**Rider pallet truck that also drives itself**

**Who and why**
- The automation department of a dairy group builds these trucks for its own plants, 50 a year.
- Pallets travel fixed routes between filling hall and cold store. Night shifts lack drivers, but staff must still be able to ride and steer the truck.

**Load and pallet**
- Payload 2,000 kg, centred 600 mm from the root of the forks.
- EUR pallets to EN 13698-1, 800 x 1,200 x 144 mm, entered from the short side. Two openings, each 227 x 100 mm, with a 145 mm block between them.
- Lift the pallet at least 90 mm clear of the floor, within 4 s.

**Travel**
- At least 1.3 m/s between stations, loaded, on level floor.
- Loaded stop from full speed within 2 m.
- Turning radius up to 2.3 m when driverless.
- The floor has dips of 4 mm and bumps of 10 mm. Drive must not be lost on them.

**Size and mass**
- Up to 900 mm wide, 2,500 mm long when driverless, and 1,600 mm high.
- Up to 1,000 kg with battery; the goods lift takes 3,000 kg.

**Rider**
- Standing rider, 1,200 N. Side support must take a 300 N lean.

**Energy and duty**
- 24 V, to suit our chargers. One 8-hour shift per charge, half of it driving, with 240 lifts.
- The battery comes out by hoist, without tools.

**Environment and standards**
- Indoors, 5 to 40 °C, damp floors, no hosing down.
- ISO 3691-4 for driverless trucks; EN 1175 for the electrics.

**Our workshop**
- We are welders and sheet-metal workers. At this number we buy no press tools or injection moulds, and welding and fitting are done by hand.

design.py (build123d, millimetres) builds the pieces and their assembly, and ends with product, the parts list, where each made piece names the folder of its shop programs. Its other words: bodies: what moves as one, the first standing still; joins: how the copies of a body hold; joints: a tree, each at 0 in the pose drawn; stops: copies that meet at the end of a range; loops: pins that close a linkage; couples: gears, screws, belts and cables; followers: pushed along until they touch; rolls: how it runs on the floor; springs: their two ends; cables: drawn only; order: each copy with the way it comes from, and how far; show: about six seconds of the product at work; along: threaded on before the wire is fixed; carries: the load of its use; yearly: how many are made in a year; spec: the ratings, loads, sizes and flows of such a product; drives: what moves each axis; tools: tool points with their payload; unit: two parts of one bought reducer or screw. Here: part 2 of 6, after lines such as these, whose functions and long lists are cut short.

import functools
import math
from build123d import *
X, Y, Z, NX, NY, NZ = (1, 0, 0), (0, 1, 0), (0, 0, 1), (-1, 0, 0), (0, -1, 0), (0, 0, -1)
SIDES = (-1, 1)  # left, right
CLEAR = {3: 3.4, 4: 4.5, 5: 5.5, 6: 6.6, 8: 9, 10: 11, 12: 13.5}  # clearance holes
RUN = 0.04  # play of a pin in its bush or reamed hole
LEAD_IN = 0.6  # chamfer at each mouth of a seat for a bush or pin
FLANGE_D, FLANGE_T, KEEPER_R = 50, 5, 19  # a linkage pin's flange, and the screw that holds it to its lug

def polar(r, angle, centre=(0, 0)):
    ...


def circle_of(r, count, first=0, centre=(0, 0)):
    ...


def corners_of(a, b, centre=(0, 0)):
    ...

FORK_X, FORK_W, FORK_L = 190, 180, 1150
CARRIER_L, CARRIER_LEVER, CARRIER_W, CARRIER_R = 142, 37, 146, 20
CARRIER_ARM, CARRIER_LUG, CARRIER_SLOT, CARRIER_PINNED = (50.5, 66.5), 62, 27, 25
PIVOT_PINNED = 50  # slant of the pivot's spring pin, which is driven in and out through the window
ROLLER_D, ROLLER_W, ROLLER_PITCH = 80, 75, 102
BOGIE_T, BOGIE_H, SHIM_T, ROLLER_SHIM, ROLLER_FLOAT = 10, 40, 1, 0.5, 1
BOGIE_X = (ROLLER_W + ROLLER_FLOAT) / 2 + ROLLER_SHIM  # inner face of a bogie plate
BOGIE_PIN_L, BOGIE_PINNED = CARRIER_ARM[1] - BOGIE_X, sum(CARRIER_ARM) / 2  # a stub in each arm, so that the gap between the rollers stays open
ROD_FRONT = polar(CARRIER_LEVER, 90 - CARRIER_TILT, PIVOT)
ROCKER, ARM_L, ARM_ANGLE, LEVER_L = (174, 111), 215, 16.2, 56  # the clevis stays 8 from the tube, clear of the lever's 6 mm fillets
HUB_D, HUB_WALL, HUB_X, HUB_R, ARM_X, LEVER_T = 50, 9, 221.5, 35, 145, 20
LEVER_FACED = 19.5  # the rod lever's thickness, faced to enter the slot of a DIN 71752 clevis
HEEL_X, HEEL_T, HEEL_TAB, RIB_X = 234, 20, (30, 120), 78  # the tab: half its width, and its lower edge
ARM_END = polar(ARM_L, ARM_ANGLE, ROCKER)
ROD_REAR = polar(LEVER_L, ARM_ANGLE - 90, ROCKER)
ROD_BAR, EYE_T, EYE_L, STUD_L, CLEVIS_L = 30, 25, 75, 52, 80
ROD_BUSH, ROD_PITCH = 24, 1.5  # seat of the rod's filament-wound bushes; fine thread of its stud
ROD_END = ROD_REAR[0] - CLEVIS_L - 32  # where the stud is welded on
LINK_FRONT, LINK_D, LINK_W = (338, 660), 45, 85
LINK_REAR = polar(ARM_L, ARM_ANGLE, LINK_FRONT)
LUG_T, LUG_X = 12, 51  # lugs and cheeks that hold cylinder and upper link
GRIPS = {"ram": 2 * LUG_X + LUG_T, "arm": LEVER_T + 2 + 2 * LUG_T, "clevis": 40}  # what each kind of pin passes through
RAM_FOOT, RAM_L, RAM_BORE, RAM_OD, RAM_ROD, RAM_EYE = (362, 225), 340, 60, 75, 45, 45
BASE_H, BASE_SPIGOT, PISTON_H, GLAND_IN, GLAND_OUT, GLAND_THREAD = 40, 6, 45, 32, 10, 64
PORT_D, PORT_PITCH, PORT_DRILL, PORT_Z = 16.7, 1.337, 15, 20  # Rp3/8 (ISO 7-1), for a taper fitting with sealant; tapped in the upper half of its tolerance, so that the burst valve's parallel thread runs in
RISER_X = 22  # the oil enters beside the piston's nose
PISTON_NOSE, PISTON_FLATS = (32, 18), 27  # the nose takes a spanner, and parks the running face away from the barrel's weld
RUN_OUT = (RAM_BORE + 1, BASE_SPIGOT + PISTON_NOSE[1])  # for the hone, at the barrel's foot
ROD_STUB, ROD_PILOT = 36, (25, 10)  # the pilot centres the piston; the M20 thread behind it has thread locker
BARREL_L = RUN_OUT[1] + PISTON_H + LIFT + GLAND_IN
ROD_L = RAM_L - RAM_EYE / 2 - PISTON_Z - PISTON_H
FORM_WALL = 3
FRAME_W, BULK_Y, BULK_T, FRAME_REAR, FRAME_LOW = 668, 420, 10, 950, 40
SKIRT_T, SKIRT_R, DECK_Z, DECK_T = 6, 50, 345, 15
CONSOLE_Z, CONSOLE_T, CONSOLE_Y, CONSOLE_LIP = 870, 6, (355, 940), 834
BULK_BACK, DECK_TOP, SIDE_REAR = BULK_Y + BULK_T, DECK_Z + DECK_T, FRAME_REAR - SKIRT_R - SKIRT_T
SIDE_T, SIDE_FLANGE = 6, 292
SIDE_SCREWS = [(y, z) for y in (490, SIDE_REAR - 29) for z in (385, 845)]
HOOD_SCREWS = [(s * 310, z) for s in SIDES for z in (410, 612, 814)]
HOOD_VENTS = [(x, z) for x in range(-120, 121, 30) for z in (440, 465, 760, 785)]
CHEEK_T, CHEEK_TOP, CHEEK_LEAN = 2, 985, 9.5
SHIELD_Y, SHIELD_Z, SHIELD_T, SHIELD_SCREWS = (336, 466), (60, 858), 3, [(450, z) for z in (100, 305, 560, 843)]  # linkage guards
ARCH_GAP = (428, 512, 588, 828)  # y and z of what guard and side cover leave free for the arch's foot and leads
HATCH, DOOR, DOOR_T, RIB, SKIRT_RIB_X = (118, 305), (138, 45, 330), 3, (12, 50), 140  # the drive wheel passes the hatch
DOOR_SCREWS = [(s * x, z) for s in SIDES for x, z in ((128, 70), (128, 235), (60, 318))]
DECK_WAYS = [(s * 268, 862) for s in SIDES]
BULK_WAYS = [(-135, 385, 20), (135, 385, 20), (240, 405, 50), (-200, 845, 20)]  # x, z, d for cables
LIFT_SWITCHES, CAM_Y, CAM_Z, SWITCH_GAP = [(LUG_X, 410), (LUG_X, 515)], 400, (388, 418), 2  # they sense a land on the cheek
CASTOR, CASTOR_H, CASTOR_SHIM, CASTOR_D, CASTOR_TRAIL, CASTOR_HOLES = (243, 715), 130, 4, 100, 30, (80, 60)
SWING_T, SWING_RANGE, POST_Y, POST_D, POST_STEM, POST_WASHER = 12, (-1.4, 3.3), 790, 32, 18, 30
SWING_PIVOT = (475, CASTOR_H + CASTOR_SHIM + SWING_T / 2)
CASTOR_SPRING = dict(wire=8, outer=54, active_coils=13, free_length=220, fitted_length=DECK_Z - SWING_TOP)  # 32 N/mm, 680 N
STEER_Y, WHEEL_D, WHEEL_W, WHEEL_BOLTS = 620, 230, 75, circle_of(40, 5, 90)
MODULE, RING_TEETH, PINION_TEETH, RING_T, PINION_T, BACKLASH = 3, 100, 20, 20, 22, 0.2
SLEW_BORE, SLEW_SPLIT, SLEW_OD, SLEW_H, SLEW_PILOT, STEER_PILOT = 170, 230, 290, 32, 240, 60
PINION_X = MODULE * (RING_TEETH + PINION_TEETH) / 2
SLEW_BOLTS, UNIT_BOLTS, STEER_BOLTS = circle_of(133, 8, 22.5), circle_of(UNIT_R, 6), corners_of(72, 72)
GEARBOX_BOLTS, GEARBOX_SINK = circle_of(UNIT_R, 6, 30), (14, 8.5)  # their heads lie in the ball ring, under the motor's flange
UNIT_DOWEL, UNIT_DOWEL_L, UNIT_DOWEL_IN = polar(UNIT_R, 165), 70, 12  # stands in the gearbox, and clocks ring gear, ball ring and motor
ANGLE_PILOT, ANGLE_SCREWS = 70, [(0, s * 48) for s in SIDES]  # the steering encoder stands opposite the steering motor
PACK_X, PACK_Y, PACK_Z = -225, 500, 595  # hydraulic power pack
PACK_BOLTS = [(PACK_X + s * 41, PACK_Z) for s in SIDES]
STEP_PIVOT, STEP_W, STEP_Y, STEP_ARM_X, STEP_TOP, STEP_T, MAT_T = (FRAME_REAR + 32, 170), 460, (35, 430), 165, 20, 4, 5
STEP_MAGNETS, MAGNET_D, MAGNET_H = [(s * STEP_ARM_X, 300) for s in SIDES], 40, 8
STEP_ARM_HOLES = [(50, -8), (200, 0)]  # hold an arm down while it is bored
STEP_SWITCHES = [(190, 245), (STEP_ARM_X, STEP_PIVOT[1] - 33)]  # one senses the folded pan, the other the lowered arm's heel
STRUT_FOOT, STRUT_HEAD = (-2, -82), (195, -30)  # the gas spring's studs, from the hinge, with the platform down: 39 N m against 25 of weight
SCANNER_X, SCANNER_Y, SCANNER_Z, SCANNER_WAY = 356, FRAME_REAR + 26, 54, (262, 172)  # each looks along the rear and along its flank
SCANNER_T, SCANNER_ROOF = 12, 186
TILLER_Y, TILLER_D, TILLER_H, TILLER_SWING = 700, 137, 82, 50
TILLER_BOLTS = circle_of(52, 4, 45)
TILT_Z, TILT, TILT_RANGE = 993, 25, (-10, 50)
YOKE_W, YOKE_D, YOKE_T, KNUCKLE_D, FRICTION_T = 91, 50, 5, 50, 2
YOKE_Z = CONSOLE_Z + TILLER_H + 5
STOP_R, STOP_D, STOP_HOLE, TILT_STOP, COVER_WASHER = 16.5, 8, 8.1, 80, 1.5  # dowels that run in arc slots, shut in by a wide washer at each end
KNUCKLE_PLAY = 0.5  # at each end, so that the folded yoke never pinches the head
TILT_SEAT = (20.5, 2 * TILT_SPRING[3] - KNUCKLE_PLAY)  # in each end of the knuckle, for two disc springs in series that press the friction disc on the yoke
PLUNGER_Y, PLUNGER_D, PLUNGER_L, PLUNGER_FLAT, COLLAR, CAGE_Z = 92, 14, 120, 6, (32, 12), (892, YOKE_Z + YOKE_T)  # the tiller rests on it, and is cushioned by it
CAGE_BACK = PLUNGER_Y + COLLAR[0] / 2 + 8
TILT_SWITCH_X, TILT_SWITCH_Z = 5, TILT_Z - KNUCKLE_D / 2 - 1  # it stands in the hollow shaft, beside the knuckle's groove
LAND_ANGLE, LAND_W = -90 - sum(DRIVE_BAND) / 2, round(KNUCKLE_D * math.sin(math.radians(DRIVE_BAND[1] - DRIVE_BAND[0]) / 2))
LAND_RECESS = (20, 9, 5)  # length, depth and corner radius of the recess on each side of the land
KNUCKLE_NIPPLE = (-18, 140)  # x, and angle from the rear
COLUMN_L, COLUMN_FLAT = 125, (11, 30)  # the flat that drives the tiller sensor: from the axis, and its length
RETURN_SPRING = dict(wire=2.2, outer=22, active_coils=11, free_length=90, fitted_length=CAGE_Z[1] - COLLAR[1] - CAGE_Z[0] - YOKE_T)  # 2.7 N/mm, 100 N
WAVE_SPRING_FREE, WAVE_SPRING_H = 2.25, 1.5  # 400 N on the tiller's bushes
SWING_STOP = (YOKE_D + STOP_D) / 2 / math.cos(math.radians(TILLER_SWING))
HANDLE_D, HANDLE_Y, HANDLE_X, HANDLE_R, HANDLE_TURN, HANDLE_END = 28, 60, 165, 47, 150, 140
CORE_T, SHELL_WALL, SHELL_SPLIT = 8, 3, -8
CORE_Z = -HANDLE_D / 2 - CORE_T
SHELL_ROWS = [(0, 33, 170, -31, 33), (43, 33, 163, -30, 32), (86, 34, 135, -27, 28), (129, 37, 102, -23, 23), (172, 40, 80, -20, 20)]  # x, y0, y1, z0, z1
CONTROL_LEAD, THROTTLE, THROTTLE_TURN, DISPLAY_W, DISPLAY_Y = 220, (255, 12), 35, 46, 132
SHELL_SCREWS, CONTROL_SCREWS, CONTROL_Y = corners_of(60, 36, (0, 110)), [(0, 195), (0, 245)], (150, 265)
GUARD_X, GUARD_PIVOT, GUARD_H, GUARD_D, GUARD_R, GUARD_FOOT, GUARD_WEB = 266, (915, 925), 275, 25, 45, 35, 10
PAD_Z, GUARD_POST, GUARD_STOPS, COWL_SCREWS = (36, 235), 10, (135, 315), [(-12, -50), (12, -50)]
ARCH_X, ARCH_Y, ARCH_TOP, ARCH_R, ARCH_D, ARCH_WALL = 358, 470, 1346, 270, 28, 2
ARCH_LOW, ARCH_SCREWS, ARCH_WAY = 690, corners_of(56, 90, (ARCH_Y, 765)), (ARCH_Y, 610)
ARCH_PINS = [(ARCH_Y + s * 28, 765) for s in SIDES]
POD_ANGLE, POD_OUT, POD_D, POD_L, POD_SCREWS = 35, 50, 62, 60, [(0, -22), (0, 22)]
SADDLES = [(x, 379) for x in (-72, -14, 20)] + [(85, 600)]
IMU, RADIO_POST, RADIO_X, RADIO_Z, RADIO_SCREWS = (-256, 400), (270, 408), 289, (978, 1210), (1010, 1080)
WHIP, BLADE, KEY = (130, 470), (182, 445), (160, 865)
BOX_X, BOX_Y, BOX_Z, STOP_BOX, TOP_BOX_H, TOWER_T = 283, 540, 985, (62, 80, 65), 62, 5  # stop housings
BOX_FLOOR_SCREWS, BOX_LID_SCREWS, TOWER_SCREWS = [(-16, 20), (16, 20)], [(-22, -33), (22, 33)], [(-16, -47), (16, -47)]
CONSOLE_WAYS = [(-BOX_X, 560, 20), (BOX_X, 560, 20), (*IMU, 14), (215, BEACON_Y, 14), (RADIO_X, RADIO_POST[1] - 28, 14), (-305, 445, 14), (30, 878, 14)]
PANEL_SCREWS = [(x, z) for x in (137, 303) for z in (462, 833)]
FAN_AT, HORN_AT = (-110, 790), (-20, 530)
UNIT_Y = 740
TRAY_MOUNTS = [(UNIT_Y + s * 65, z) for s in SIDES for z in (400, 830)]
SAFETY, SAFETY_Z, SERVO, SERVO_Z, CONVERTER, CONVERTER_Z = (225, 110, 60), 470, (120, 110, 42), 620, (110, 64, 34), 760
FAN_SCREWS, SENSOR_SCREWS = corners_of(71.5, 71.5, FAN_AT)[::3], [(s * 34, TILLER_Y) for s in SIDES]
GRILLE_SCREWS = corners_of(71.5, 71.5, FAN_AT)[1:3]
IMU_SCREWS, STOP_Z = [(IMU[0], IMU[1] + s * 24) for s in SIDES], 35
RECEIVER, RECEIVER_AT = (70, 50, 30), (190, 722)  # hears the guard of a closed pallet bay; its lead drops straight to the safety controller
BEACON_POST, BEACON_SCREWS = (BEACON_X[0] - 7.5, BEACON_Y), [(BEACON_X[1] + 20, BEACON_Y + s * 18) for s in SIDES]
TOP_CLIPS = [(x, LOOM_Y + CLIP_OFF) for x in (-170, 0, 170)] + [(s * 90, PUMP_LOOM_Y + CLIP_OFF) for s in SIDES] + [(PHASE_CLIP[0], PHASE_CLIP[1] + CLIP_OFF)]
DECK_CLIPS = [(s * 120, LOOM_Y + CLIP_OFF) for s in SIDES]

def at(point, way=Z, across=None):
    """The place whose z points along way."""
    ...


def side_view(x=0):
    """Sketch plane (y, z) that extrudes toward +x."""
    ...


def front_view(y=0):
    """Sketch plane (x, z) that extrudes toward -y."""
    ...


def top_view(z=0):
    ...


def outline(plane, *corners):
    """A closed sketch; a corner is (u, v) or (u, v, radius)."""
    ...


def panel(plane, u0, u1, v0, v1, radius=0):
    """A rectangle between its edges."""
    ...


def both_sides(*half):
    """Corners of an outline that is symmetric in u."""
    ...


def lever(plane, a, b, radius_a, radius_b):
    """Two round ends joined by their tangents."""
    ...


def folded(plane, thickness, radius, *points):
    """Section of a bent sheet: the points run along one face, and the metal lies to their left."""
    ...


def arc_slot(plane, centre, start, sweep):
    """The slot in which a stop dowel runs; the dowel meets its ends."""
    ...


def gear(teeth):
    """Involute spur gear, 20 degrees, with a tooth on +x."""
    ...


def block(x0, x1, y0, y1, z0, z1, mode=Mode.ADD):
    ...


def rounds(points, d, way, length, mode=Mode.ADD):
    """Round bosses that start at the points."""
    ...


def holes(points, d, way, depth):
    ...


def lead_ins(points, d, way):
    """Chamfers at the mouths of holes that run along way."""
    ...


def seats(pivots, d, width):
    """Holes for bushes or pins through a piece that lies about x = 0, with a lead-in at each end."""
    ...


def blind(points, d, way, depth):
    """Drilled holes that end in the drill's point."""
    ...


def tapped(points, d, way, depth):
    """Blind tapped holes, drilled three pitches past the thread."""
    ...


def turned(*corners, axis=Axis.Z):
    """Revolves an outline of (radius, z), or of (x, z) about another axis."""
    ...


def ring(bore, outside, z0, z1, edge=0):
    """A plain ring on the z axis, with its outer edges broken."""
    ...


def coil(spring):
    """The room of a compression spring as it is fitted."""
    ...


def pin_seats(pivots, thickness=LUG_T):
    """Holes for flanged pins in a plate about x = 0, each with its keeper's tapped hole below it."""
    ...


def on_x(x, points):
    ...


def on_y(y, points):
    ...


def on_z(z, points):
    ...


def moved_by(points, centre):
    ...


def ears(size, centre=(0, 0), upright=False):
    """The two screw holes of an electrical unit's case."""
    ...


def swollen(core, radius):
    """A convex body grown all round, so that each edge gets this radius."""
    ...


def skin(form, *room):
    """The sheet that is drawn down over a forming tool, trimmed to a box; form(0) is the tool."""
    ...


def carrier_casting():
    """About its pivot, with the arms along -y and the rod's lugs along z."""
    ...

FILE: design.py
def make_wheel_carrier():
    with BuildPart() as carrier:
        add(carrier_casting())
        seats([(0, 0)], 25, CARRIER_W)
        seats([(-CARRIER_L, 0)], 20, 2 * CARRIER_ARM[1])
        holes([(-CARRIER_W / 2, 0, CARRIER_LEVER)], 20, X, CARRIER_W)
        holes([(s * BOGIE_PINNED, -CARRIER_L, -30) for s in SIDES], 5, Z, 60)  # spring pins
        holes([(CARRIER_PINNED, 20, CARRIER_LEVER)], 5, NY, 40)
        holes([(CARRIER_PINNED, *polar(-35, PIVOT_PINNED))], 5, (0, *polar(1, PIVOT_PINNED)), 70)
    return carrier.part


def cross_pinned(d, length, pinned):
    """A plain hardened pin, drilled for spring pins at these distances from its middle."""
    with BuildPart() as pin:
        ring(0, d - RUN, -length / 2, length / 2, 1)
        holes([(-d, 0, z) for z in pinned], 5, X, 2 * d)
    return pin.part


def make_pivot_pin():
    return cross_pinned(25, FORK_W, [CARRIER_PINNED])


def make_rod_pin():
    return cross_pinned(20, 2 * CARRIER_LUG, [CARRIER_PINNED])


def make_bogie_pin():
    return cross_pinned(20, BOGIE_PIN_L, [BOGIE_PINNED - BOGIE_X - BOGIE_PIN_L / 2])


def make_roller_axle():
    return cross_pinned(20, 2 * (BOGIE_X + BOGIE_T) + 3, [s * (BOGIE_X + BOGIE_T / 2) for s in SIDES])


CLIP_GROOVE = {20: 19, 25: 23.9}  # DIN 471, 1.3 wide


def pin_blank(grip):
    r, rim, end = (25 - RUN) / 2, FLANGE_D / 2, -grip - 2
    with BuildPart() as blank:
        turned((0, end), (r - 1.5, end), (r, end + 1.5), (r, 0), (rim, 0), (rim, FLANGE_T - 0.5), (rim - 0.5, FLANGE_T), (0, FLANGE_T))
    return blank.part


def flanged_pin(grip):
    """A slip fit. One screw holds its flange, on z = 0, to a lug, and a puller goes into its M8 hole."""
    with BuildPart() as pin:
        add(pin_blank(grip))
        holes([(KEEPER_R, 0, 0)], CLEAR[6], Z, FLANGE_T)
        tapped([(0, 0, FLANGE_T)], 8, NZ, 14)
    return pin.part


def make_ram_pin():
    return flanged_pin(GRIPS["ram"])


def make_arm_pin():
    return flanged_pin(GRIPS["arm"])


def make_clevis_pin():
    r, floor, groove, end = (20 - RUN) / 2, CLIP_GROOVE[20] / 2, -GRIPS["clevis"] - 0.3, -GRIPS["clevis"] - 6
    with BuildPart() as pin:  # a slip fit, with its head on z = 0 and a circlip beyond the clevis
        turned((0, end), (r - 1, end), (r, end + 1), (r, groove - 1.3), (floor, groove - 1.3), (floor, groove), (r, groove), (r, 0), (13, 0), (13, 3.5), (12.5, 4), (0, 4))
    return pin.part


def make_roller_spacer():
    with BuildPart() as spacer:  # between the inner rings
        ring(20.4, 26, 14 - ROLLER_W / 2, ROLLER_W / 2 - 14, 0.3)
    return spacer.part


def make_bogie_plate():
    axles = [(s * ROLLER_PITCH / 2, 0) for s in SIDES]
    with BuildPart() as plate:
        extrude(lever(side_view(), *axles, BOGIE_H / 2, BOGIE_H / 2), BOGIE_T / 2, both=True)
        seats(axles, 20, BOGIE_T)
        seats([(0, 0)], 23, BOGIE_T)  # seat of a 20 x 23 flanged bush
        holes([(0, y, -BOGIE_H / 2) for y, _ in axles], 5, Z, BOGIE_H)
    return plate.part


def make_rod_eye():
    """About the rod pin. Its head is flush with the fork and deep on the loaded side; its neck arches over the carrier's pivot at full lift."""
    bar = ROD_REAR[1] - ROD_FRONT[1]
    top = [(-19, 15, 12), (42, 15, 10), (54, bar + 18, 10), (EYE_L, bar + 18)]
    underside = [(EYE_L, bar - 18), (47, bar - 18, 4), (44, -8.5, 14), (19, -8.5, 14), (10, -21, 12), (-19, -21, 19)]
    with BuildPart() as eye:
        extrude(outline(side_view(), *top, *underside), EYE_T / 2, both=True)
        seats([(0, 0)], ROD_BUSH, EYE_T)
    return eye.part


def make_rod_bar():
    with BuildPart() as bar:
        extrude(panel(top_view(), -ROD_BAR / 2, ROD_BAR / 2, -ROD_BAR / 2, ROD_BAR / 2), ROD_END - ROD_FRONT[0] - EYE_L)
    return bar.part


def make_rod_stud():
    with BuildPart() as stud:  # M20 x 1.5 for the clevis and its lock nut
        turned((0, 0), (11.5, 0), (12, 0.5), (12, 15.5), (11.5, 16), (8.85, 16), (8.85, 20.15), (10, 20.15), (10, STUD_L + 4.5), (8.5, STUD_L + 6), (0, STUD_L + 6))
    return stud.part


def make_rocker_tube():
    with BuildPart() as tube:  # in one piece, with the seat of a 30 x 34 flanged bush in each end
        ring(HUB_D - 2 * HUB_WALL, HUB_D, -HUB_X, HUB_X)
        for s in SIDES:
            holes([(0, 0, s * HUB_X)], 34, (0, 0, -s), 26)
            lead_ins([(0, 0, s * HUB_X)], 34, (0, 0, -s))
    return tube.part


def make_rocker_arm():
    with BuildPart() as arm:
        extrude(lever(side_view(), (0, 0), (ARM_L, 0), HUB_R, 25), LEVER_T / 2, both=True)
        holes([(-LEVER_T / 2, 0, 0)], HUB_D + 0.3, X, LEVER_T)
        seats([(ARM_L, 0)], 28, LEVER_T)  # seat of a 25 x 28 bush
    return arm.part


def make_rod_lever(thickness=LEVER_FACED):
    with BuildPart() as arm:
        extrude(lever(side_view(), (0, 0), (0, -LEVER_L), HUB_R, 21), thickness / 2, both=True)
        holes([(-thickness / 2, 0, 0)], HUB_D + 0.3, X, thickness)
        seats([(0, -LEVER_L)], ROD_BUSH, thickness)
    return arm.part


SHAFT_END, SHAFT_LEAD = HEEL_X + HEEL_T / 2 + 0.25, (0.45, 2)  # the lead-in, across and along, that spares the bushes' lining


def make_rocker_shaft():
    r, (across, along) = (30 - RUN) / 2, SHAFT_LEAD
    with BuildPart() as shaft:  # ground shafting
        turned((0, -SHAFT_END), (r - across, -SHAFT_END), (r, along - SHAFT_END), (r, SHAFT_END - along), (r - across, SHAFT_END), (0, SHAFT_END))
        for s in SIDES:
            tapped([(0, 0, s * SHAFT_END)], 12, (0, 0, -s), 26)
    return shaft.part


def make_link_tube():
    with BuildPart() as tube:  # takes two 25 x 28 flanged bushes, bored after welding
        ring(28, LINK_D, -LINK_W / 2, LINK_W / 2, 0.5)
        for s in SIDES:
            lead_ins([(0, 0, s * LINK_W / 2)], 28, (0, 0, -s))
    return tube.part


def make_link_web():
    with BuildPart() as web:
        extrude(panel(top_view(), -35, 35, LINK_D / 2, ARM_L - LINK_D / 2), 6, both=True)
    return web.part


# ---------------------------------------------------------------- lift cylinder

def make_ram_eye():
    half = LUG_X - LUG_T / 2 - 1
    with BuildPart() as eye:
        extrude(panel(side_view(), -RAM_EYE / 2, RAM_EYE / 2, -RAM_EYE / 2, RAM_EYE / 2), half, both=True)
        seats([(0, 0)], 25, 2 * half)
        holes([(0, -RAM_EYE / 2, 0)], 6, Y, RAM_EYE / 2)  # grease nipple
    return eye.part


BURST_L, BURST_IN = 16, 15  # the hose-burst valve's length, and its depth in the port, behind the adaptor
PORT_THREAD = BURST_IN + BURST_L + 1
OIL_WAYS = [  # mouth, d, way, depth
    ((-RAM_OD / 2, 0, PORT_Z), PORT_DRILL, X, PORT_THREAD + 5), ((-RAM_OD / 2, 0, PORT_Z), 10, X, RAM_OD / 2 + RISER_X + 5), ((RISER_X, 0, BASE_H + BASE_SPIGOT), 9, NZ, BASE_H + BASE_SPIGOT - PORT_Z)]


def base_blank():
    r, spigot = RAM_OD / 2, RUN_OUT[0] / 2 - 0.05
    with BuildPart() as blank:
        turned((0, 0), (r - 2, 0), (r, 2), (r, BASE_H - 2), (r - 2, BASE_H), (spigot, BASE_H), (spigot, BASE_H + BASE_SPIGOT - 1), (spigot - 1, BASE_H + BASE_SPIGOT), (0, BASE_H + BASE_SPIGOT))
    return blank.part


def make_cylinder_base():
    with BuildPart() as base:
        add(base_blank())
        holes([(-RAM_OD / 2, 0, PORT_Z)], PORT_D, X, PORT_THREAD)
        for mouth, d, way, depth in OIL_WAYS:
            blind([mouth], d, way, depth)
    return base.part


def make_cylinder_barrel():
    r, bore, thread, foot = RAM_OD / 2, RAM_BORE / 2, GLAND_THREAD / 2, RUN_OUT[0] / 2
    with BuildPart() as barrel:  # honed once the base is welded on
        turned((bore, RUN_OUT[1]), (foot, RUN_OUT[1] - 2), (foot, 0), (r - 2, 0), (r, 2), (r, BARREL_L - 0.5), (r - 0.5, BARREL_L), (thread, BARREL_L), (thread, BARREL_L - 20),
               (thread + 0.3, BARREL_L - 20), (thread + 0.3, BARREL_L - 25), (bore + 0.9, BARREL_L - 25), (bore, BARREL_L - 28))  # with a lead-in for the seal
        holes([(0, 0, BARREL_L - GLAND_IN - 3)], 3, Y, r)  # the rod side breathes here
    return barrel.part


def make_cylinder_gland():
    r, bore, thread = RAM_OD / 2, RAM_ROD / 2 + 0.04, GLAND_THREAD / 2
    with BuildPart() as gland:
        turned((bore, -GLAND_IN), (RAM_BORE / 2 - 1, -GLAND_IN), (RAM_BORE / 2 - 0.05, 1 - GLAND_IN), (RAM_BORE / 2 - 0.05, -20), (thread - 1.5, -20), (thread, -18.5), (thread, -4.15), (thread - 1.5, -4.15), (thread - 1.5, 0),
               (r, 0), (r, GLAND_OUT - 1), (r - 1, GLAND_OUT), (27.5, GLAND_OUT), (27.5, GLAND_OUT - 7), (bore, GLAND_OUT - 7))
        blind([(s * 32.5, 0, GLAND_OUT) for s in SIDES], 5, NZ, 5)  # for a pin spanner
    return gland.part


def piston_blank():
    r, nose, low = RAM_BORE / 2 - 0.04, PISTON_NOSE[0] / 2, -PISTON_NOSE[1]
    with BuildPart() as blank:  # with the groove of a 50 x 60 U-cup
        turned((0, low), (nose - 1, low), (nose, low + 1), (nose, 0), (r - 1, 0), (r, 1), (r, 6), (25, 6), (25, 14), (r, 14), (r, PISTON_H - 1), (r - 1, PISTON_H), (0, PISTON_H))
    return blank.part


def make_piston():
    top, (d, length) = [(0, 0, PISTON_H)], PISTON_NOSE
    with BuildPart() as piston:
        add(piston_blank())
        tapped(top, 20, NZ, ROD_STUB + 4)
        holes(top, ROD_PILOT[0], NZ, ROD_PILOT[1] + 1)
        lead_ins(top, ROD_PILOT[0], NZ)
        for s in SIDES:
            block(-d, d, s * PISTON_FLATS / 2, s * d, -length, -3, Mode.SUBTRACT)
    return piston.part


def make_piston_rod():
    r, pilot, neck = RAM_ROD / 2, (ROD_PILOT[0] - RUN) / 2, -ROD_PILOT[1]
    with BuildPart() as rod:
        turned((0, -ROD_STUB), (8, -ROD_STUB), (10, 2 - ROD_STUB), (10, neck - 5), (8.2, neck - 5), (8.2, neck), (pilot - 0.5, neck), (pilot, neck + 0.5), (pilot, 0),
               (r - 1.5, 0), (r, 4), (r, ROD_L - 3), (r - 3, ROD_L), (0, ROD_L))
    return rod.part


# ---------------------------------------------------------------- drive frame

def make_bulkhead():
    half = FRAME_W / 2
    with BuildPart() as plate:
        extrude(panel(front_view(BULK_T), -half, half, FRAME_LOW, CONSOLE_Z - CONSOLE_T), BULK_T)
        extrude(panel(front_view(BULK_T), -LUG_X + LUG_T / 2 + 1, LUG_X - LUG_T / 2 - 1, LINK_FRONT[1], LINK_FRONT[1] + 125, 8), BULK_T, mode=Mode.SUBTRACT)  # the upper link passes here
        for x, z, d in BULK_WAYS + [(*FAN_AT, 76), (PACK_X, PACK_Z, 40)]:
            holes([(x, 0, z)], d, Y, BULK_T)
        holes(on_y(0, PACK_BOLTS), CLEAR[10], Y, BULK_T)
        holes(on_y(0, PANEL_SCREWS), 6, Y, BULK_T)
        holes(on_y(0, [(HORN_AT[0], HORN_AT[1] - 60)]), 8, Y, BULK_T)
        holes(on_y(0, FAN_SCREWS + GRILLE_SCREWS), 4, Y, BULK_T)
        holes(on_y(0, LIFT_SWITCHES), 12, Y, BULK_T)
    return plate.part


def make_skirt():
    half, (width, top) = FRAME_W / 2, HATCH
    with BuildPart() as skirt:
        extrude(folded(top_view(FRAME_LOW), SKIRT_T, SKIRT_R, (half, BULK_BACK), (half, FRAME_REAR), (-half, FRAME_REAR), (-half, BULK_BACK)), DECK_Z - FRAME_LOW)
        extrude(outline(front_view(FRAME_REAR), *both_sides((width, FRAME_LOW), (width, top, 20))), SKIRT_T, mode=Mode.SUBTRACT)
        holes(on_y(FRAME_REAR, STEP_MAGNETS + DOOR_SCREWS), 6, NY, SKIRT_T)
        for s in SIDES:
            holes(on_x(s * half, SHIELD_SCREWS[:2]), 6, (-s, 0, 0), SKIRT_T)
        holes([(s * SCANNER_WAY[0], FRAME_REAR, SCANNER_WAY[1]) for s in SIDES], 14, NY, SKIRT_T)
        holes(on_y(FRAME_REAR, STEP_SWITCHES), 12, NY, SKIRT_T)
    return skirt.part


def make_skirt_rib():
    thickness, depth = RIB
    with BuildPart() as rib:  # beside the hatch; it takes the platform's moment up to the deck
        extrude(panel(top_view(), -thickness / 2, thickness / 2, -depth / 2, depth / 2), DECK_Z - FRAME_LOW)
    return rib.part


def make_wheel_door():
    half, low, top = DOOR
    with BuildPart() as door:  # steered to 90 degrees, the wheel shows its bolts here; oil filler and steering gears are in reach too
        extrude(panel(front_view(DOOR_T), -half, half, low, top, 10), DOOR_T)
        holes(on_y(0, DOOR_SCREWS), CLEAR[6], Y, DOOR_T)
    return door.part


DECK_PILOTS = [(0, SLEW_PILOT), (PINION_X, STEER_PILOT), (-PINION_X, ANGLE_PILOT)]  # x and d; they fix the gears' centre distances


def make_deck():
    with BuildPart() as deck:
        extrude(outline(top_view(), *both_sides((FRAME_W / 2, BULK_BACK), (FRAME_W / 2, FRAME_REAR, SKIRT_R + SKIRT_T))), DECK_T)
        for x, d in DECK_PILOTS:
            holes([(x, STEER_Y, 0)], d, Z, DECK_T)
        holes(on_z(0, moved_by(SLEW_BOLTS, (0, STEER_Y)) + [(s * CASTOR[0], POST_Y) for s in SIDES]), CLEAR[10], Z, DECK_T)
        holes(on_z(0, moved_by(STEER_BOLTS, (PINION_X, STEER_Y))), 8, Z, DECK_T)
        holes(on_z(0, moved_by(ANGLE_SCREWS, (-PINION_X, STEER_Y)) + DECK_CLIPS), 6, Z, DECK_T)
        holes(on_z(0, DECK_WAYS), 30, Z, DECK_T)
    return deck.part


def side_frame(side):
    half, top = FRAME_W / 2, CONSOLE_Z - CONSOLE_T
    units = ears(SAFETY, (UNIT_Y, SAFETY_Z)) + ears(SERVO, (UNIT_Y, SERVO_Z)) + ears(CONVERTER, (UNIT_Y, CONVERTER_Z))
    with BuildPart() as frame:
        extrude(folded(top_view(DECK_TOP), SIDE_T, 8, (half, BULK_BACK), (half, SIDE_REAR), (SIDE_FLANGE, SIDE_REAR)), top - DECK_TOP)
        holes(on_x(half, SIDE_SCREWS + ARCH_SCREWS + SHIELD_SCREWS[2:]), 6, NX, SIDE_T)
        holes(on_x(half, ARCH_PINS), 8, NX, SIDE_T)
        holes(on_x(half, [ARCH_WAY]), 30, NX, SIDE_T)
        holes(on_x(half, units if side > 0 else TRAY_MOUNTS), 5 if side > 0 else 6, NX, SIDE_T)
        holes(on_y(SIDE_REAR, [p for p in HOOD_SCREWS if p[0] > 0]), 6, NY, SIDE_T)
        if side < 0:
            mirror(about=Plane.YZ, mode=Mode.REPLACE)
    return frame.part


def make_left_side_frame():
    return side_frame(-1)


def make_right_side_frame():
    return side_frame(1)


def make_console():
    half, (front, rear), low = FRAME_W / 2, CONSOLE_Y, CONSOLE_Z - CONSOLE_T
    through = lambda points, d: holes(on_z(low, points), d, Z, CONSOLE_T)
    with BuildPart() as console:
        extrude(folded(side_view(), CONSOLE_T, 8, (rear, CONSOLE_Z), (front, CONSOLE_Z), (front, CONSOLE_LIP)), half, both=True)
        extrude(outline(top_view(CONSOLE_LIP), *both_sides((half - 12, front), (half - 12, BULK_Y - 12), (half, BULK_Y), (half, rear, 15))), 60, mode=Mode.INTERSECT)
        for x, y, d in CONSOLE_WAYS + [(0, TILLER_Y, 44), (*KEY, 22.3)]:
            through([(x, y)], d)
        through(moved_by(TILLER_BOLTS, (0, TILLER_Y)), CLEAR[8])
        through([RADIO_POST, BEACON_POST], CLEAR[8])
        through(SADDLES, CLEAR[5])
        through([WHIP, BLADE], 12)
        through([p for s in SIDES for p in moved_by(COWL_SCREWS, (s * GUARD_X, GUARD_PIVOT[0]))], CLEAR[4])
        through([p for s in SIDES for p in moved_by(TOWER_SCREWS, (s * BOX_X, BOX_Y))] + BEACON_SCREWS + TOP_CLIPS, 6)
        through(IMU_SCREWS + SENSOR_SCREWS, 4)
        through([RECEIVER_AT], 14)
        through(ears(RECEIVER, RECEIVER_AT), 5)
    return console.part


def lug(pivot, face, low, high, radius):
    """A plate that stands on an upright face of the frame and carries a pin."""
    y, z = pivot
    with BuildPart() as plate:
        extrude(outline(side_view(), (face, z + low), (face, z + high), (y, z + radius), (y, z - radius)), LUG_T / 2, both=True)
        rounds([(-LUG_T / 2, y, z)], 2 * radius, X, LUG_T)
        pin_seats([pivot])
    return plate.part


def make_arm_lug():
    return lug(ARM_END, BULK_Y, -50, 30, 30)


def make_ram_lug():
    y, z = RAM_FOOT
    with BuildPart() as plate:  # its rib takes the cylinder's moment up to the deck
        add(lug(RAM_FOOT, BULK_Y, -90, 30, 30))
        extrude(outline(side_view(), (y + 18, z + 30), (BULK_Y, z + 30), (BULK_Y, DECK_TOP), (BULK_Y - 15, DECK_TOP)), LUG_T / 2, both=True)
    return plate.part


def make_link_lug():
    return lug(LINK_REAR, BULK_BACK, -75, 45, 28)


def make_platform_lug():
    (y, z), (stud_y, stud_z) = STEP_PIVOT, moved_by([STRUT_FOOT], STEP_PIVOT)[0]
    with BuildPart() as plate:  # it reaches down to the gas spring's stud
        extrude(outline(side_view(), (FRAME_REAR, z + 26), (y + 28, z + 26, 26), (y + 28, z - 25, 30), (stud_y + 13, stud_z - 15, 12), (FRAME_REAR, stud_z - 15)), LUG_T / 2, both=True)
        pin_seats([STEP_PIVOT])
        holes([(-LUG_T / 2, stud_y, stud_z)], 6, X, LUG_T)
    return plate.part


def make_castor_lug():
    return lug(SWING_PIVOT, BULK_BACK, -45, 45, 28)


def make_castor_plate():
    root, post = SWING_PIVOT[0] + LINK_D / 2 - CASTOR[1], POST_Y - CASTOR[1]
    with BuildPart() as plate:  # a swing arm, about the castor's swivel
        extrude(outline(top_view(), *both_sides((35, root), (35, root + 20, 30), (58, -55, 30), (58, 50, 30), (30, post + 35, 15))), SWING_T)
        holes(on_z(0, corners_of(*CASTOR_HOLES)), 8, Z, SWING_T)
        holes([(0, post, 0)], POST_STEM + 3, Z, SWING_T)
    return plate.part


def swung(angle, radius, face):
    """Height at which the swing arm's upper (1) or lower (-1) face meets a rim on the post."""
    turn = math.radians(angle)
    return round(SWING_PIVOT[1] + (POST_Y + radius - SWING_PIVOT[0]) * math.tan(turn) + face * SWING_T / 2 / math.cos(turn), 1)


POST_SHOULDER, POST_END = swung(SWING_RANGE[1], POST_D / 2, 1), swung(SWING_RANGE[0], POST_WASHER / 2, -1)


def post_blank():
    r, stem, shoulder, end = POST_D / 2, POST_STEM / 2, POST_SHOULDER - DECK_Z, POST_END - DECK_Z
    with BuildPart() as blank:
        turned((0, end), (stem - 0.5, end), (stem, end + 0.5), (stem, shoulder), (r, shoulder), (r, -1), (r - 1, 0), (0, 0))
    return blank.part


def make_castor_post():
    with BuildPart() as post:  # guides the spring; its shoulder stops the arm's rise, and a washer on its stem the drop
        add(post_blank())
        tapped([(0, 0, 0)], 10, NZ, 24)
        tapped([(0, 0, POST_END - DECK_Z)], 10, Z, 22)
    return post.part


def make_castor_spring():
    return coil(CASTOR_SPRING)


def make_castor_shim():
    with BuildPart() as shim:  # taken out when the drive tyre is half worn, to give the arm its travel back
        extrude(panel(top_view(), -54, 54, -44, 44, 8), CASTOR_SHIM)
        holes(on_z(0, corners_of(*CASTOR_HOLES)), CLEAR[8], Z, CASTOR_SHIM)
    return shim.part


def make_linkage_guard():
    front, _, low, top = ARCH_GAP
    with BuildPart() as guard:  # closes the side between the frames from foot to console, and stays 25 from the rising box
        extrude(panel(side_view(), *SHIELD_Y, *SHIELD_Z, 12), SHIELD_T / 2, both=True)
        extrude(panel(side_view(), front, SHIELD_Y[1] + 10, low, top, 3), SHIELD_T / 2, both=True, mode=Mode.SUBTRACT)
        holes(on_x(-SHIELD_T / 2, SHIELD_SCREWS), CLEAR[6], X, SHIELD_T)
    return guard.part


def side_cover(side):
    """Rises past the console as a leaning cheek with a folded front edge."""
    x, lean = FRAME_W / 2 + CHEEK_T, math.tan(math.radians(CHEEK_LEAN))
    knee, length = CONSOLE_Z + 2, (CHEEK_TOP - CONSOLE_Z - 2) * math.hypot(1, lean)
    cheek = Plane((x, 0, knee), x_dir=Y, z_dir=(-lean, 0, 1))
    with BuildPart() as cover:
        extrude(folded(front_view(SIDE_REAR), CHEEK_T, 2, (x, DECK_TOP), (x, knee), (x - lean * (CHEEK_TOP - knee), CHEEK_TOP)), SIDE_REAR - BULK_Y - 10)
        extrude(folded(cheek.offset(8), CHEEK_T, 2, (BULK_Y + 6, 16), (BULK_Y + 6, 0), (BULK_Y + 20, 0)), length - 8)
        extrude(outline(Plane((x, 0, knee), x_dir=Y, z_dir=(1, 0, lean)), (600, length), (SIDE_REAR, 20), (SIDE_REAR, length + 5), (600, length + 5)), 5, both=True, mode=Mode.SUBTRACT)
        block(x - CHEEK_T, x, BULK_Y, SHIELD_Y[1] + 2, DECK_TOP, SHIELD_Z[1] + 2, Mode.SUBTRACT)  # it comes off with guard and arch in place
        extrude(panel(side_view(x), *ARCH_GAP, 3), -CHEEK_T, mode=Mode.SUBTRACT)
        holes(on_x(x, SIDE_SCREWS), CLEAR[6], NX, CHEEK_T)
        if side < 0:
            mirror(about=Plane.YZ, mode=Mode.REPLACE)
    return cover.part


def make_left_side_cover():
    return side_cover(-1)


def make_right_side_cover():
    return side_cover(1)


HOOD_ROOM = (-326, 326, SIDE_REAR, FRAME_REAR + 5, DECK_TOP + 2, CONSOLE_Z - CONSOLE_T - 2)


@functools.cache
def hood_form(grown):
    """A rounded bulge with a hollow for the rider's knees."""
    face = FRAME_REAR - FORM_WALL
    with BuildPart() as core:
        loft([panel(front_view(SIDE_REAR - 10), -272, 272, 398, 826), panel(front_view(face - 20), -250, 250, 410, 814)])
    with BuildPart() as hollow:
        loft([panel(front_view(face + 10), -170, 170, 540, 690), panel(front_view(face + 30), -190, 190, 520, 710)])
    with BuildPart() as form:
        block(-360, 360, SIDE_REAR - 40, SIDE_REAR + grown, 330, 894)
        add(swollen(core.part, 20 + grown))
        fillet(form.edges(Select.NEW), 7 - grown)
        add(swollen(hollow.part, 22 - grown), mode=Mode.SUBTRACT)
        fillet(form.edges(Select.NEW), 8 + grown)
    return form.part


def make_rear_cover():
    with BuildPart() as cover:
        add(skin(hood_form, *HOOD_ROOM))
        holes(on_y(SIDE_REAR, HOOD_SCREWS), CLEAR[6], Y, FORM_WALL)
        holes(on_y(FRAME_REAR, HOOD_VENTS), 11, NY, FORM_WALL)
    return cover.part


# ---------------------------------------------------------------- steering gears

RING_TIP, PINION_TIP = MODULE * (RING_TEETH + 2), MODULE * (PINION_TEETH + 2)


def make_ring_gear():
    with BuildPart() as wheel:
        extrude(gear(RING_TEETH), RING_T, Z)
        holes([(0, 0, 0)], SLEW_BORE + 0.06, Z, RING_T)
        holes(on_z(0, GEARBOX_BOLTS), CLEAR[8], Z, RING_T)
        holes([(*UNIT_DOWEL, 0)], STOP_HOLE, Z, RING_T)
    return wheel.part


def make_steering_pinion():
    with BuildPart() as pinion:
        extrude(gear(PINION_TEETH), PINION_T, Z)
        holes([(0, 0, 0)], 20, Z, PINION_T)
        block(0, 12.8, -3, 3, 0, PINION_T, Mode.SUBTRACT)  # keyway, DIN 6885
    return pinion.part

# ---------------------------------------------------------------- platform, about its hinge and let down

def make_platform_pan():
    half, (front, rear), low = STEP_W / 2, STEP_Y, STEP_TOP - 35
    with BuildPart() as pan:
        extrude(folded(front_view(rear - 10), STEP_T, 4, (half, low), (half, STEP_TOP), (-half, STEP_TOP), (-half, low)), rear - 10 - front)
        extrude(folded(side_view(), STEP_T, 4, (rear, low), (rear, STEP_TOP), (rear - 20, STEP_TOP)), half - 12, both=True)
    return pan.part


def make_platform_arm():
    heel, top, end = FRAME_REAR - STEP_PIVOT[0], STEP_TOP - STEP_T, STEP_Y[1] - 20
    with BuildPart() as arm:  # its heel bears on the skirt, and is relieved in front of the switch
        extrude(outline(side_view(), (heel, -62), (heel, -45), (heel + SWITCH_GAP, -43), (heel + SWITCH_GAP, -22), (-25, -12), (-25, 25, 25), (12, 25, 12), (25, top, 10), (end, top), (end, -4, 8), (70, -26, 60), (-5, -62, 15)), LEVER_T / 2, both=True)
        seats([(0, 0)], 28, LEVER_T)  # seat of a 25 x 28 bush
        holes(on_x(-LEVER_T / 2, STEP_ARM_HOLES), CLEAR[6], X, LEVER_T)
    return arm.part


def make_strut_lug():
    (y, z), top = STRUT_HEAD, STEP_TOP - STEP_T
    with BuildPart() as plate:
        extrude(outline(side_view(), (y - 35, top), (y + 35, top), (y + 12, z - 14, 12), (y - 12, z - 14, 12)), LUG_T / 2, both=True)
        holes([(-LUG_T / 2, y, z)], 6, X, LUG_T)
    return plate.part


def make_platform_mat():
    with BuildPart() as mat:
        extrude(panel(top_view(), 12 - STEP_W / 2, STEP_W / 2 - 12, STEP_Y[0] + 5, STEP_Y[1] - 14, 15), MAT_T)
        with BuildSketch():
            with Locations((0, STEP_Y[1] - 150)):
                with GridLocations(125, 45, 3, 6):
                    SlotOverall(100, 10)
        extrude(amount=MAT_T, mode=Mode.SUBTRACT)
        for points, d in ((STEP_MAGNETS, MAGNET_D + 6), (STEP_SWITCHES[:1], 20)):  # magnets and switch reach the steel
            holes([(x, z - STEP_PIVOT[1], 0) for x, z in points], d, Z, MAT_T)
    return mat.part


def make_scanner_bracket():
    side, out, rear, inner = FRAME_W / 2, SCANNER_X + 44, SCANNER_Y + 44, SCANNER_WAY[0] - 22
    with BuildPart() as bracket:  # welded round a corner of the skirt: one is the scanner's shelf and bumper, another its roof
        extrude(outline(top_view(), (side, FRAME_REAR, SKIRT_R + SKIRT_T), (side, FRAME_REAR - 120), (side + 8, FRAME_REAR - 120), (out, SCANNER_Y - 55, 30), (out, rear, 16), (SCANNER_X - 55, rear, 30),
                        (inner, FRAME_REAR + 8), (inner, FRAME_REAR)), SCANNER_T / 2, both=True)
        holes([(SCANNER_X + s * 25, SCANNER_Y, -SCANNER_T / 2) for s in SIDES], CLEAR[5], Z, SCANNER_T)
    return bracket.part


# ---------------------------------------------------------------- tiller

def make_tiller_base():
    r = TILLER_D / 2
    with BuildPart() as base:  # takes two 25 x 28 flanged bushes
        turned((14, LEAD_IN), (14 + LEAD_IN, 0), (r - 1, 0), (r, 1), (r, 52), (r - 4, 64), (53, TILLER_H), (14 + LEAD_IN, TILLER_H), (14, TILLER_H - LEAD_IN))
        tapped(on_z(0, TILLER_BOLTS), 8, Z, 16)
        blind([(0, SWING_STOP, TILLER_H)], STOP_HOLE, NZ, 15)  # stop dowel
    return base.part


UNDER_BUSH = CONSOLE_Z - 1.5
SHAFT_CLIP = UNDER_BUSH - 2 * SHIM_T - WAVE_SPRING_H - YOKE_Z  # top of the circlip's groove, from the yoke's underside


def column_blank():
    r, groove = (25 - RUN) / 2, CLIP_GROOVE[25] / 2
    with BuildPart() as blank:
        turned((0, -COLUMN_L), (r - 1, -COLUMN_L), (r, 1 - COLUMN_L), (r, SHAFT_CLIP - 1.3), (groove, SHAFT_CLIP - 1.3), (groove, SHAFT_CLIP), (r, SHAFT_CLIP), (r, -3.5), (18, -3.5), (18, 0), (0, 0))
    return blank.part


def make_tiller_shaft():
    flat, length = COLUMN_FLAT
    with BuildPart() as shaft:
        add(column_blank())
        block(-10, 10, flat, 20, -COLUMN_L, length - COLUMN_L, Mode.SUBTRACT)
        holes([(TILT_SWITCH_X, 0, 0)], CLEAR[8], NZ, COLUMN_L)  # for the tilt switch and its lead
    return shaft.part


def make_tiller_yoke():
    half, z = YOKE_W / 2, TILT_Z - YOKE_Z
    with BuildPart() as yoke:
        extrude(folded(front_view(YOKE_D / 2), YOKE_T, 1.5 * YOKE_T, (-half, z), (-half, 0), (half, 0), (half, z)), YOKE_D)
        rounds([(-half, 0, z), (half - YOKE_T, 0, z)], YOKE_D, X, YOKE_T)
        holes([(-half, 0, z)], 10.5, X, YOKE_W)
        holes([(TILT_SWITCH_X, 0, 0)], 8, Z, YOKE_T)  # the tilt switch
        extrude(arc_slot(side_view(half), (0, z), TILT_STOP + TILT_RANGE[0], TILT_RANGE[1] - TILT_RANGE[0]), -YOKE_W, mode=Mode.SUBTRACT)
    return yoke.part


KNUCKLE_W = YOKE_W - 2 * (YOKE_T + FRICTION_T + KNUCKLE_PLAY)
NIPPLE_WAY = Vector(polar(1, KNUCKLE_NIPPLE[1] - LAND_ANGLE))
NIPPLE_SEAT = NIPPLE_WAY * KNUCKLE_D / 2 + (0, 0, KNUCKLE_NIPPLE[0])


def knuckle_blank():
    r, half = KNUCKLE_D / 2, KNUCKLE_W / 2
    with BuildPart() as blank:
        turned((0, -half), (r - 1.5, -half), (r, 1.5 - half), (r, -1.5), (r - 1.5, -1.5), (r - 1.5, 1.5), (r, 1.5), (r, half - 1.5), (r - 1.5, half), (0, half))
    return blank.part


def make_tiller_knuckle():
    """About the tilt axis, with the land for the tilt switch on +x."""
    r, half, (length, depth, corner) = KNUCKLE_D / 2, KNUCKLE_W / 2, LAND_RECESS
    with BuildPart() as knuckle:
        add(knuckle_blank())
        holes([(0, 0, half)], 10.2, NZ, KNUCKLE_W)
        holes([(*polar(STOP_R, TILT_STOP - LAND_ANGLE), half)], STOP_HOLE, NZ, KNUCKLE_W)  # stop dowel
        holes([NIPPLE_SEAT], 6, -NIPPLE_WAY, 8)
        holes([NIPPLE_SEAT], 5, -NIPPLE_WAY, r)
        for s in SIDES:
            holes([(0, 0, s * half)], TILT_SEAT[0], (0, 0, -s), TILT_SEAT[1])
            extrude(panel(side_view(r), s * LAND_W / 2, s * (r + 5), TILT_SWITCH_X - length / 2, TILT_SWITCH_X + length / 2, corner), -depth, mode=Mode.SUBTRACT)
    return knuckle.part


def make_friction_disc():
    with BuildPart() as disc:  # turns with the stop dowels
        ring(10.5, KNUCKLE_D - 3, 0, FRICTION_T)
        holes(on_z(0, circle_of(STOP_R, 2)), STOP_D + 0.4, Z, FRICTION_T)
    return disc.part


def make_plunger_cage():
    low, top = CAGE_Z[0], CAGE_Z[1] + YOKE_T
    with BuildPart() as cage:  # its upper leg is welded into the yoke
        extrude(folded(side_view(), YOKE_T, 1.5 * YOKE_T, (PLUNGER_Y - 18, low), (CAGE_BACK + YOKE_T, low), (CAGE_BACK + YOKE_T, top), (10, top)), 20, both=True)
        holes([(0, PLUNGER_Y, low)], PLUNGER_D, Z, top - low)
    return cage.part


def plunger_top(tilt):
    """Height at which the plunger's tip meets the core."""
    turn = math.radians(TILT + tilt)
    return round(TILT_Z + (PLUNGER_Y - PLUNGER_FLAT / 2) * math.tan(turn) + CORE_Z / math.cos(turn), 1)


COLLAR_Z = CAGE_Z[1] - COLLAR[1] / 2
PLUNGER_STROKE = round(plunger_top(0) - plunger_top(TILT_RANGE[0]), 1)


def make_return_plunger():
    r, flat = (PLUNGER_D - RUN) / 2, PLUNGER_FLAT / 2
    with BuildPart() as plunger:
        turned((0, -PLUNGER_L), (r - 1, -PLUNGER_L), (r, 1 - PLUNGER_L), (r, flat - r), (flat, 0), (0, 0))
        holes([(-PLUNGER_D, 0, COLLAR_Z - plunger_top(0))], 5, X, 2 * PLUNGER_D)
    return plunger.part


def make_plunger_collar():
    d, height = COLLAR
    with BuildPart() as collar:  # the spring's seat and the plunger's stop
        ring(PLUNGER_D, d, -height / 2, height / 2, 0.5)
        holes([(-d / 2, 0, 0)], 5, X, d)
    return collar.part


def make_return_spring():
    return coil(RETURN_SPRING)


def make_tiller_core():
    root = math.sqrt((KNUCKLE_D / 2) ** 2 - (HANDLE_D / 2) ** 2)
    with BuildPart() as core:  # carries handle, shells and control head
        extrude(outline(top_view(CORE_Z), *both_sides((30, root), (30, 50, 5), (42, 62, 5), (42, 130, 5), (30, 145, 5), (30, 185, 8), (82, 200, 6), (82, 225, 6), (30, 258, 6))), CORE_T)
        holes(on_z(CORE_Z, SHELL_SCREWS + CONTROL_SCREWS), CLEAR[5], Z, CORE_T)
        holes([(0, CONTROL_LEAD, CORE_Z)], 14, Z, CORE_T)
    return core.part


def make_tiller_handle():
    bend, end = (HANDLE_X, HANDLE_Y + HANDLE_R), HANDLE_TURN - 90
    with BuildPart() as handle:
        with BuildLine() as path:
            Line((-HANDLE_X, HANDLE_Y), (HANDLE_X, HANDLE_Y))
            loop = CenterArc(bend, HANDLE_R, -90, HANDLE_TURN)
            grip = PolarLine(polar(HANDLE_R, end, bend), HANDLE_END, HANDLE_TURN)
            mirror([loop, grip], Plane.YZ)
        with BuildSketch(Plane(path.wire() @ 0, z_dir=path.wire() % 0)):
            Circle(HANDLE_D / 2)
            Circle(HANDLE_D / 2 - 2, mode=Mode.SUBTRACT)
        sweep(path=path.wire())
    return handle.part


@functools.cache
def wing_form(inset):
    """The swept wing of the tiller's head."""
    rows = [(-x, *rest) for x, *rest in SHELL_ROWS[:0:-1]] + SHELL_ROWS
    with BuildPart() as form:
        loft([panel(side_view(x), y0 + inset, y1 - inset, z0 + inset, z1 - inset, min(0.44 * (z1 - z0), 20) - inset) for x, y0, y1, z0, z1 in rows])
    return form.part


def tiller_shell(upper):
    end = SHELL_ROWS[-1][0]
    seat = CORE_Z + CORE_T if upper else CORE_Z
    with BuildPart() as room:
        add(wing_form(SHELL_WALL))
        block(3 - end, end - 3, 0, 200, -50, 50, Mode.INTERSECT)
    with BuildPart() as shell:
        add(wing_form(0))
        add(room.part, mode=Mode.SUBTRACT)
        block(-200, 200, 0, 200, SHELL_SPLIT, 50 if upper else -50, Mode.INTERSECT)
        holes([(-200, HANDLE_Y, 0)], HANDLE_D + 2, X, 400)
        if upper:
            block(-200, 200, HANDLE_Y - HANDLE_D / 2 - 1, HANDLE_Y + HANDLE_D / 2 + 1, SHELL_SPLIT, 0, Mode.SUBTRACT)
            rounds(on_z(seat, SHELL_SCREWS), 11, Z, SHELL_ROWS[1][4] - 1.5 - seat)
            holes(on_z(seat, SHELL_SCREWS), 3.3, Z, 18)
            block(-48.5, 48.5, CONTROL_Y[0] - 0.5, 200, -50, 50, Mode.SUBTRACT)
            block(-DISPLAY_W / 2 - 0.5, DISPLAY_W / 2 + 0.5, DISPLAY_Y - 0.5, 200, 0, 50, Mode.SUBTRACT)
        else:
            rounds(on_z(seat, SHELL_SCREWS), 14, NZ, 7)
            holes(on_z(seat, SHELL_SCREWS), 4.8, NZ, 4)
            holes(on_z(seat - 4, SHELL_SCREWS), 9.5, NZ, 10)
            block(-43, 43, 20, 200, CORE_Z, 0, Mode.SUBTRACT)
            extrude(panel(top_view(CORE_Z), -10, 10, PLUNGER_Y - 20, PLUNGER_Y + 10, 4), -15, mode=Mode.SUBTRACT)  # the plunger's window
            block(-48.5, 48.5, CONTROL_Y[0] - 0.5, 200, CORE_Z + CORE_T - 0.5, 0, Mode.SUBTRACT)
    return shell.part


def make_upper_shell():
    return tiller_shell(True)


def make_lower_shell():
    return tiller_shell(False)


# ---------------------------------------------------------------- side guards, about their pivot

def hoop(half, low, top, radius, d, wall):
    """A tube bent to two legs and a crown, in the plane y = 0."""
    with BuildPart() as tube:
        with BuildLine(Plane.XZ) as path:
            for s in SIDES:
                Line((s * half, low), (s * half, top - radius))
                CenterArc((s * (half - radius), top - radius), radius, 90, -s * 90)
            if half > radius:
                Line((radius - half, top), (half - radius, top))
        with BuildSketch(Plane(path.wire() @ 0, z_dir=path.wire() % 0)):
            Circle(d / 2)
            Circle(d / 2 - wall, mode=Mode.SUBTRACT)
        sweep(path=path.wire())
    return tube.part


def make_guard_hoop():
    return hoop(GUARD_R, GUARD_FOOT, GUARD_H - GUARD_D / 2, GUARD_R, GUARD_D, 2)


def make_guard_web():
    half = GUARD_R - GUARD_D / 2
    with BuildPart() as web:
        extrude(panel(side_view(), -half, half, 0, 190), GUARD_WEB / 2, both=True)
        rounds([(-GUARD_WEB / 2, 0, 0)], 2 * half, X, GUARD_WEB)
        holes([(-GUARD_WEB / 2, 0, 0)], 10.2, X, GUARD_WEB)
        holes(on_x(-GUARD_WEB / 2, [polar(STOP_R, angle) for angle in GUARD_STOPS]), STOP_HOLE, X, GUARD_WEB)
    return web.part


def make_guard_post():
    half = CONSOLE_Y[1] - GUARD_PIVOT[0]
    with BuildPart() as post:
        extrude(panel(side_view(), -half, half, CONSOLE_Z - GUARD_PIVOT[1], 0), GUARD_POST)
        rounds([(0, 0, 0)], 2 * (STOP_R + GUARD_POST) + STOP_D + 1, X, GUARD_POST)
        holes([(0, 0, 0)], 10.5, X, GUARD_POST)
        for angle in GUARD_STOPS:
            extrude(arc_slot(side_view(), (0, 0), angle - 90, 90), GUARD_POST, mode=Mode.SUBTRACT)
    return post.part


def pad_form():
    with BuildPart() as form:
        loft([panel(top_view(PAD_Z[0]), -23, 23, -67, 67, 20), panel(top_view(PAD_Z[1]), -18, 18, -63, 63, 16)])
        fillet(form.edges().group_by(Axis.Z)[-1], 4)
    return form.part


def make_guard_cowl():
    low = CONSOLE_Z - GUARD_PIVOT[1]
    with BuildPart() as cowl:  # carries the pad's line down to the console
        loft([panel(top_view(low), -26, 26, -70, 20, 21), panel(top_view(GUARD_FOOT - 1), -23, 23, -67, 20, 20)])
        block(-30, 30, -35, 30, low, PAD_Z[0], Mode.SUBTRACT)
        block(-17, 17, -54, -35, low + 22, GUARD_FOOT - 5, Mode.SUBTRACT)
        holes(on_z(low, COWL_SCREWS), 3.3, Z, 16)
    return cowl.part


def pad_room(low, high):
    with BuildPart() as room:
        extrude(lever(top_view(low), (0, -GUARD_R), (0, GUARD_R), GUARD_D / 2 + 0.05, GUARD_D / 2 + 0.05), high - low)
    return room.part


def make_guard_pad():
    with BuildPart() as pad:
        add(pad_form())
        add(pad_room(*PAD_Z), mode=Mode.SUBTRACT)
    return pad.part


# ---------------------------------------------------------------- arch and sensor housings

ARCH_BEND = (ARCH_X - ARCH_R, ARCH_TOP - ARCH_R)  # centre of the right shoulder
ARCH_HOLES = [((0, 0, ARCH_TOP), Y, 14)] + [((s * x, 0, z), (s * polar(1, POD_ANGLE)[0], 0, polar(1, POD_ANGLE)[1]), 8) for s in SIDES for x, z in [polar(ARCH_R, POD_ANGLE, ARCH_BEND)]]


def make_arch():
    with BuildPart() as arch:
        add(hoop(ARCH_X, ARCH_LOW, ARCH_TOP, ARCH_R, ARCH_D, ARCH_WALL))
        for centre, way, d in ARCH_HOLES:  # the leads run inside
            holes([centre], d, way, ARCH_D)
    return arch.part


FOOT_T = ARCH_X - ARCH_D / 2 - FRAME_W / 2


def make_arch_foot():
    with BuildPart() as foot:  # screwed and pinned to the bare side frame
        extrude(panel(side_view(), ARCH_Y - 40, ARCH_Y + 40, ARCH_LOW + 15, ARCH_LOW + 135, 8), FOOT_T / 2, both=True)
        holes(on_x(-FOOT_T / 2, ARCH_SCREWS), CLEAR[6], X, FOOT_T)
        holes(on_x(-FOOT_T / 2, ARCH_PINS), 8, X, FOOT_T)
    return foot.part


def arch_seat():
    """Room for the bent tube, seen from a pod: z points outward."""
    with Locations(at((0, 0, -ARCH_R), Y, X)):
        Torus(ARCH_R, ARCH_D / 2, mode=Mode.SUBTRACT)
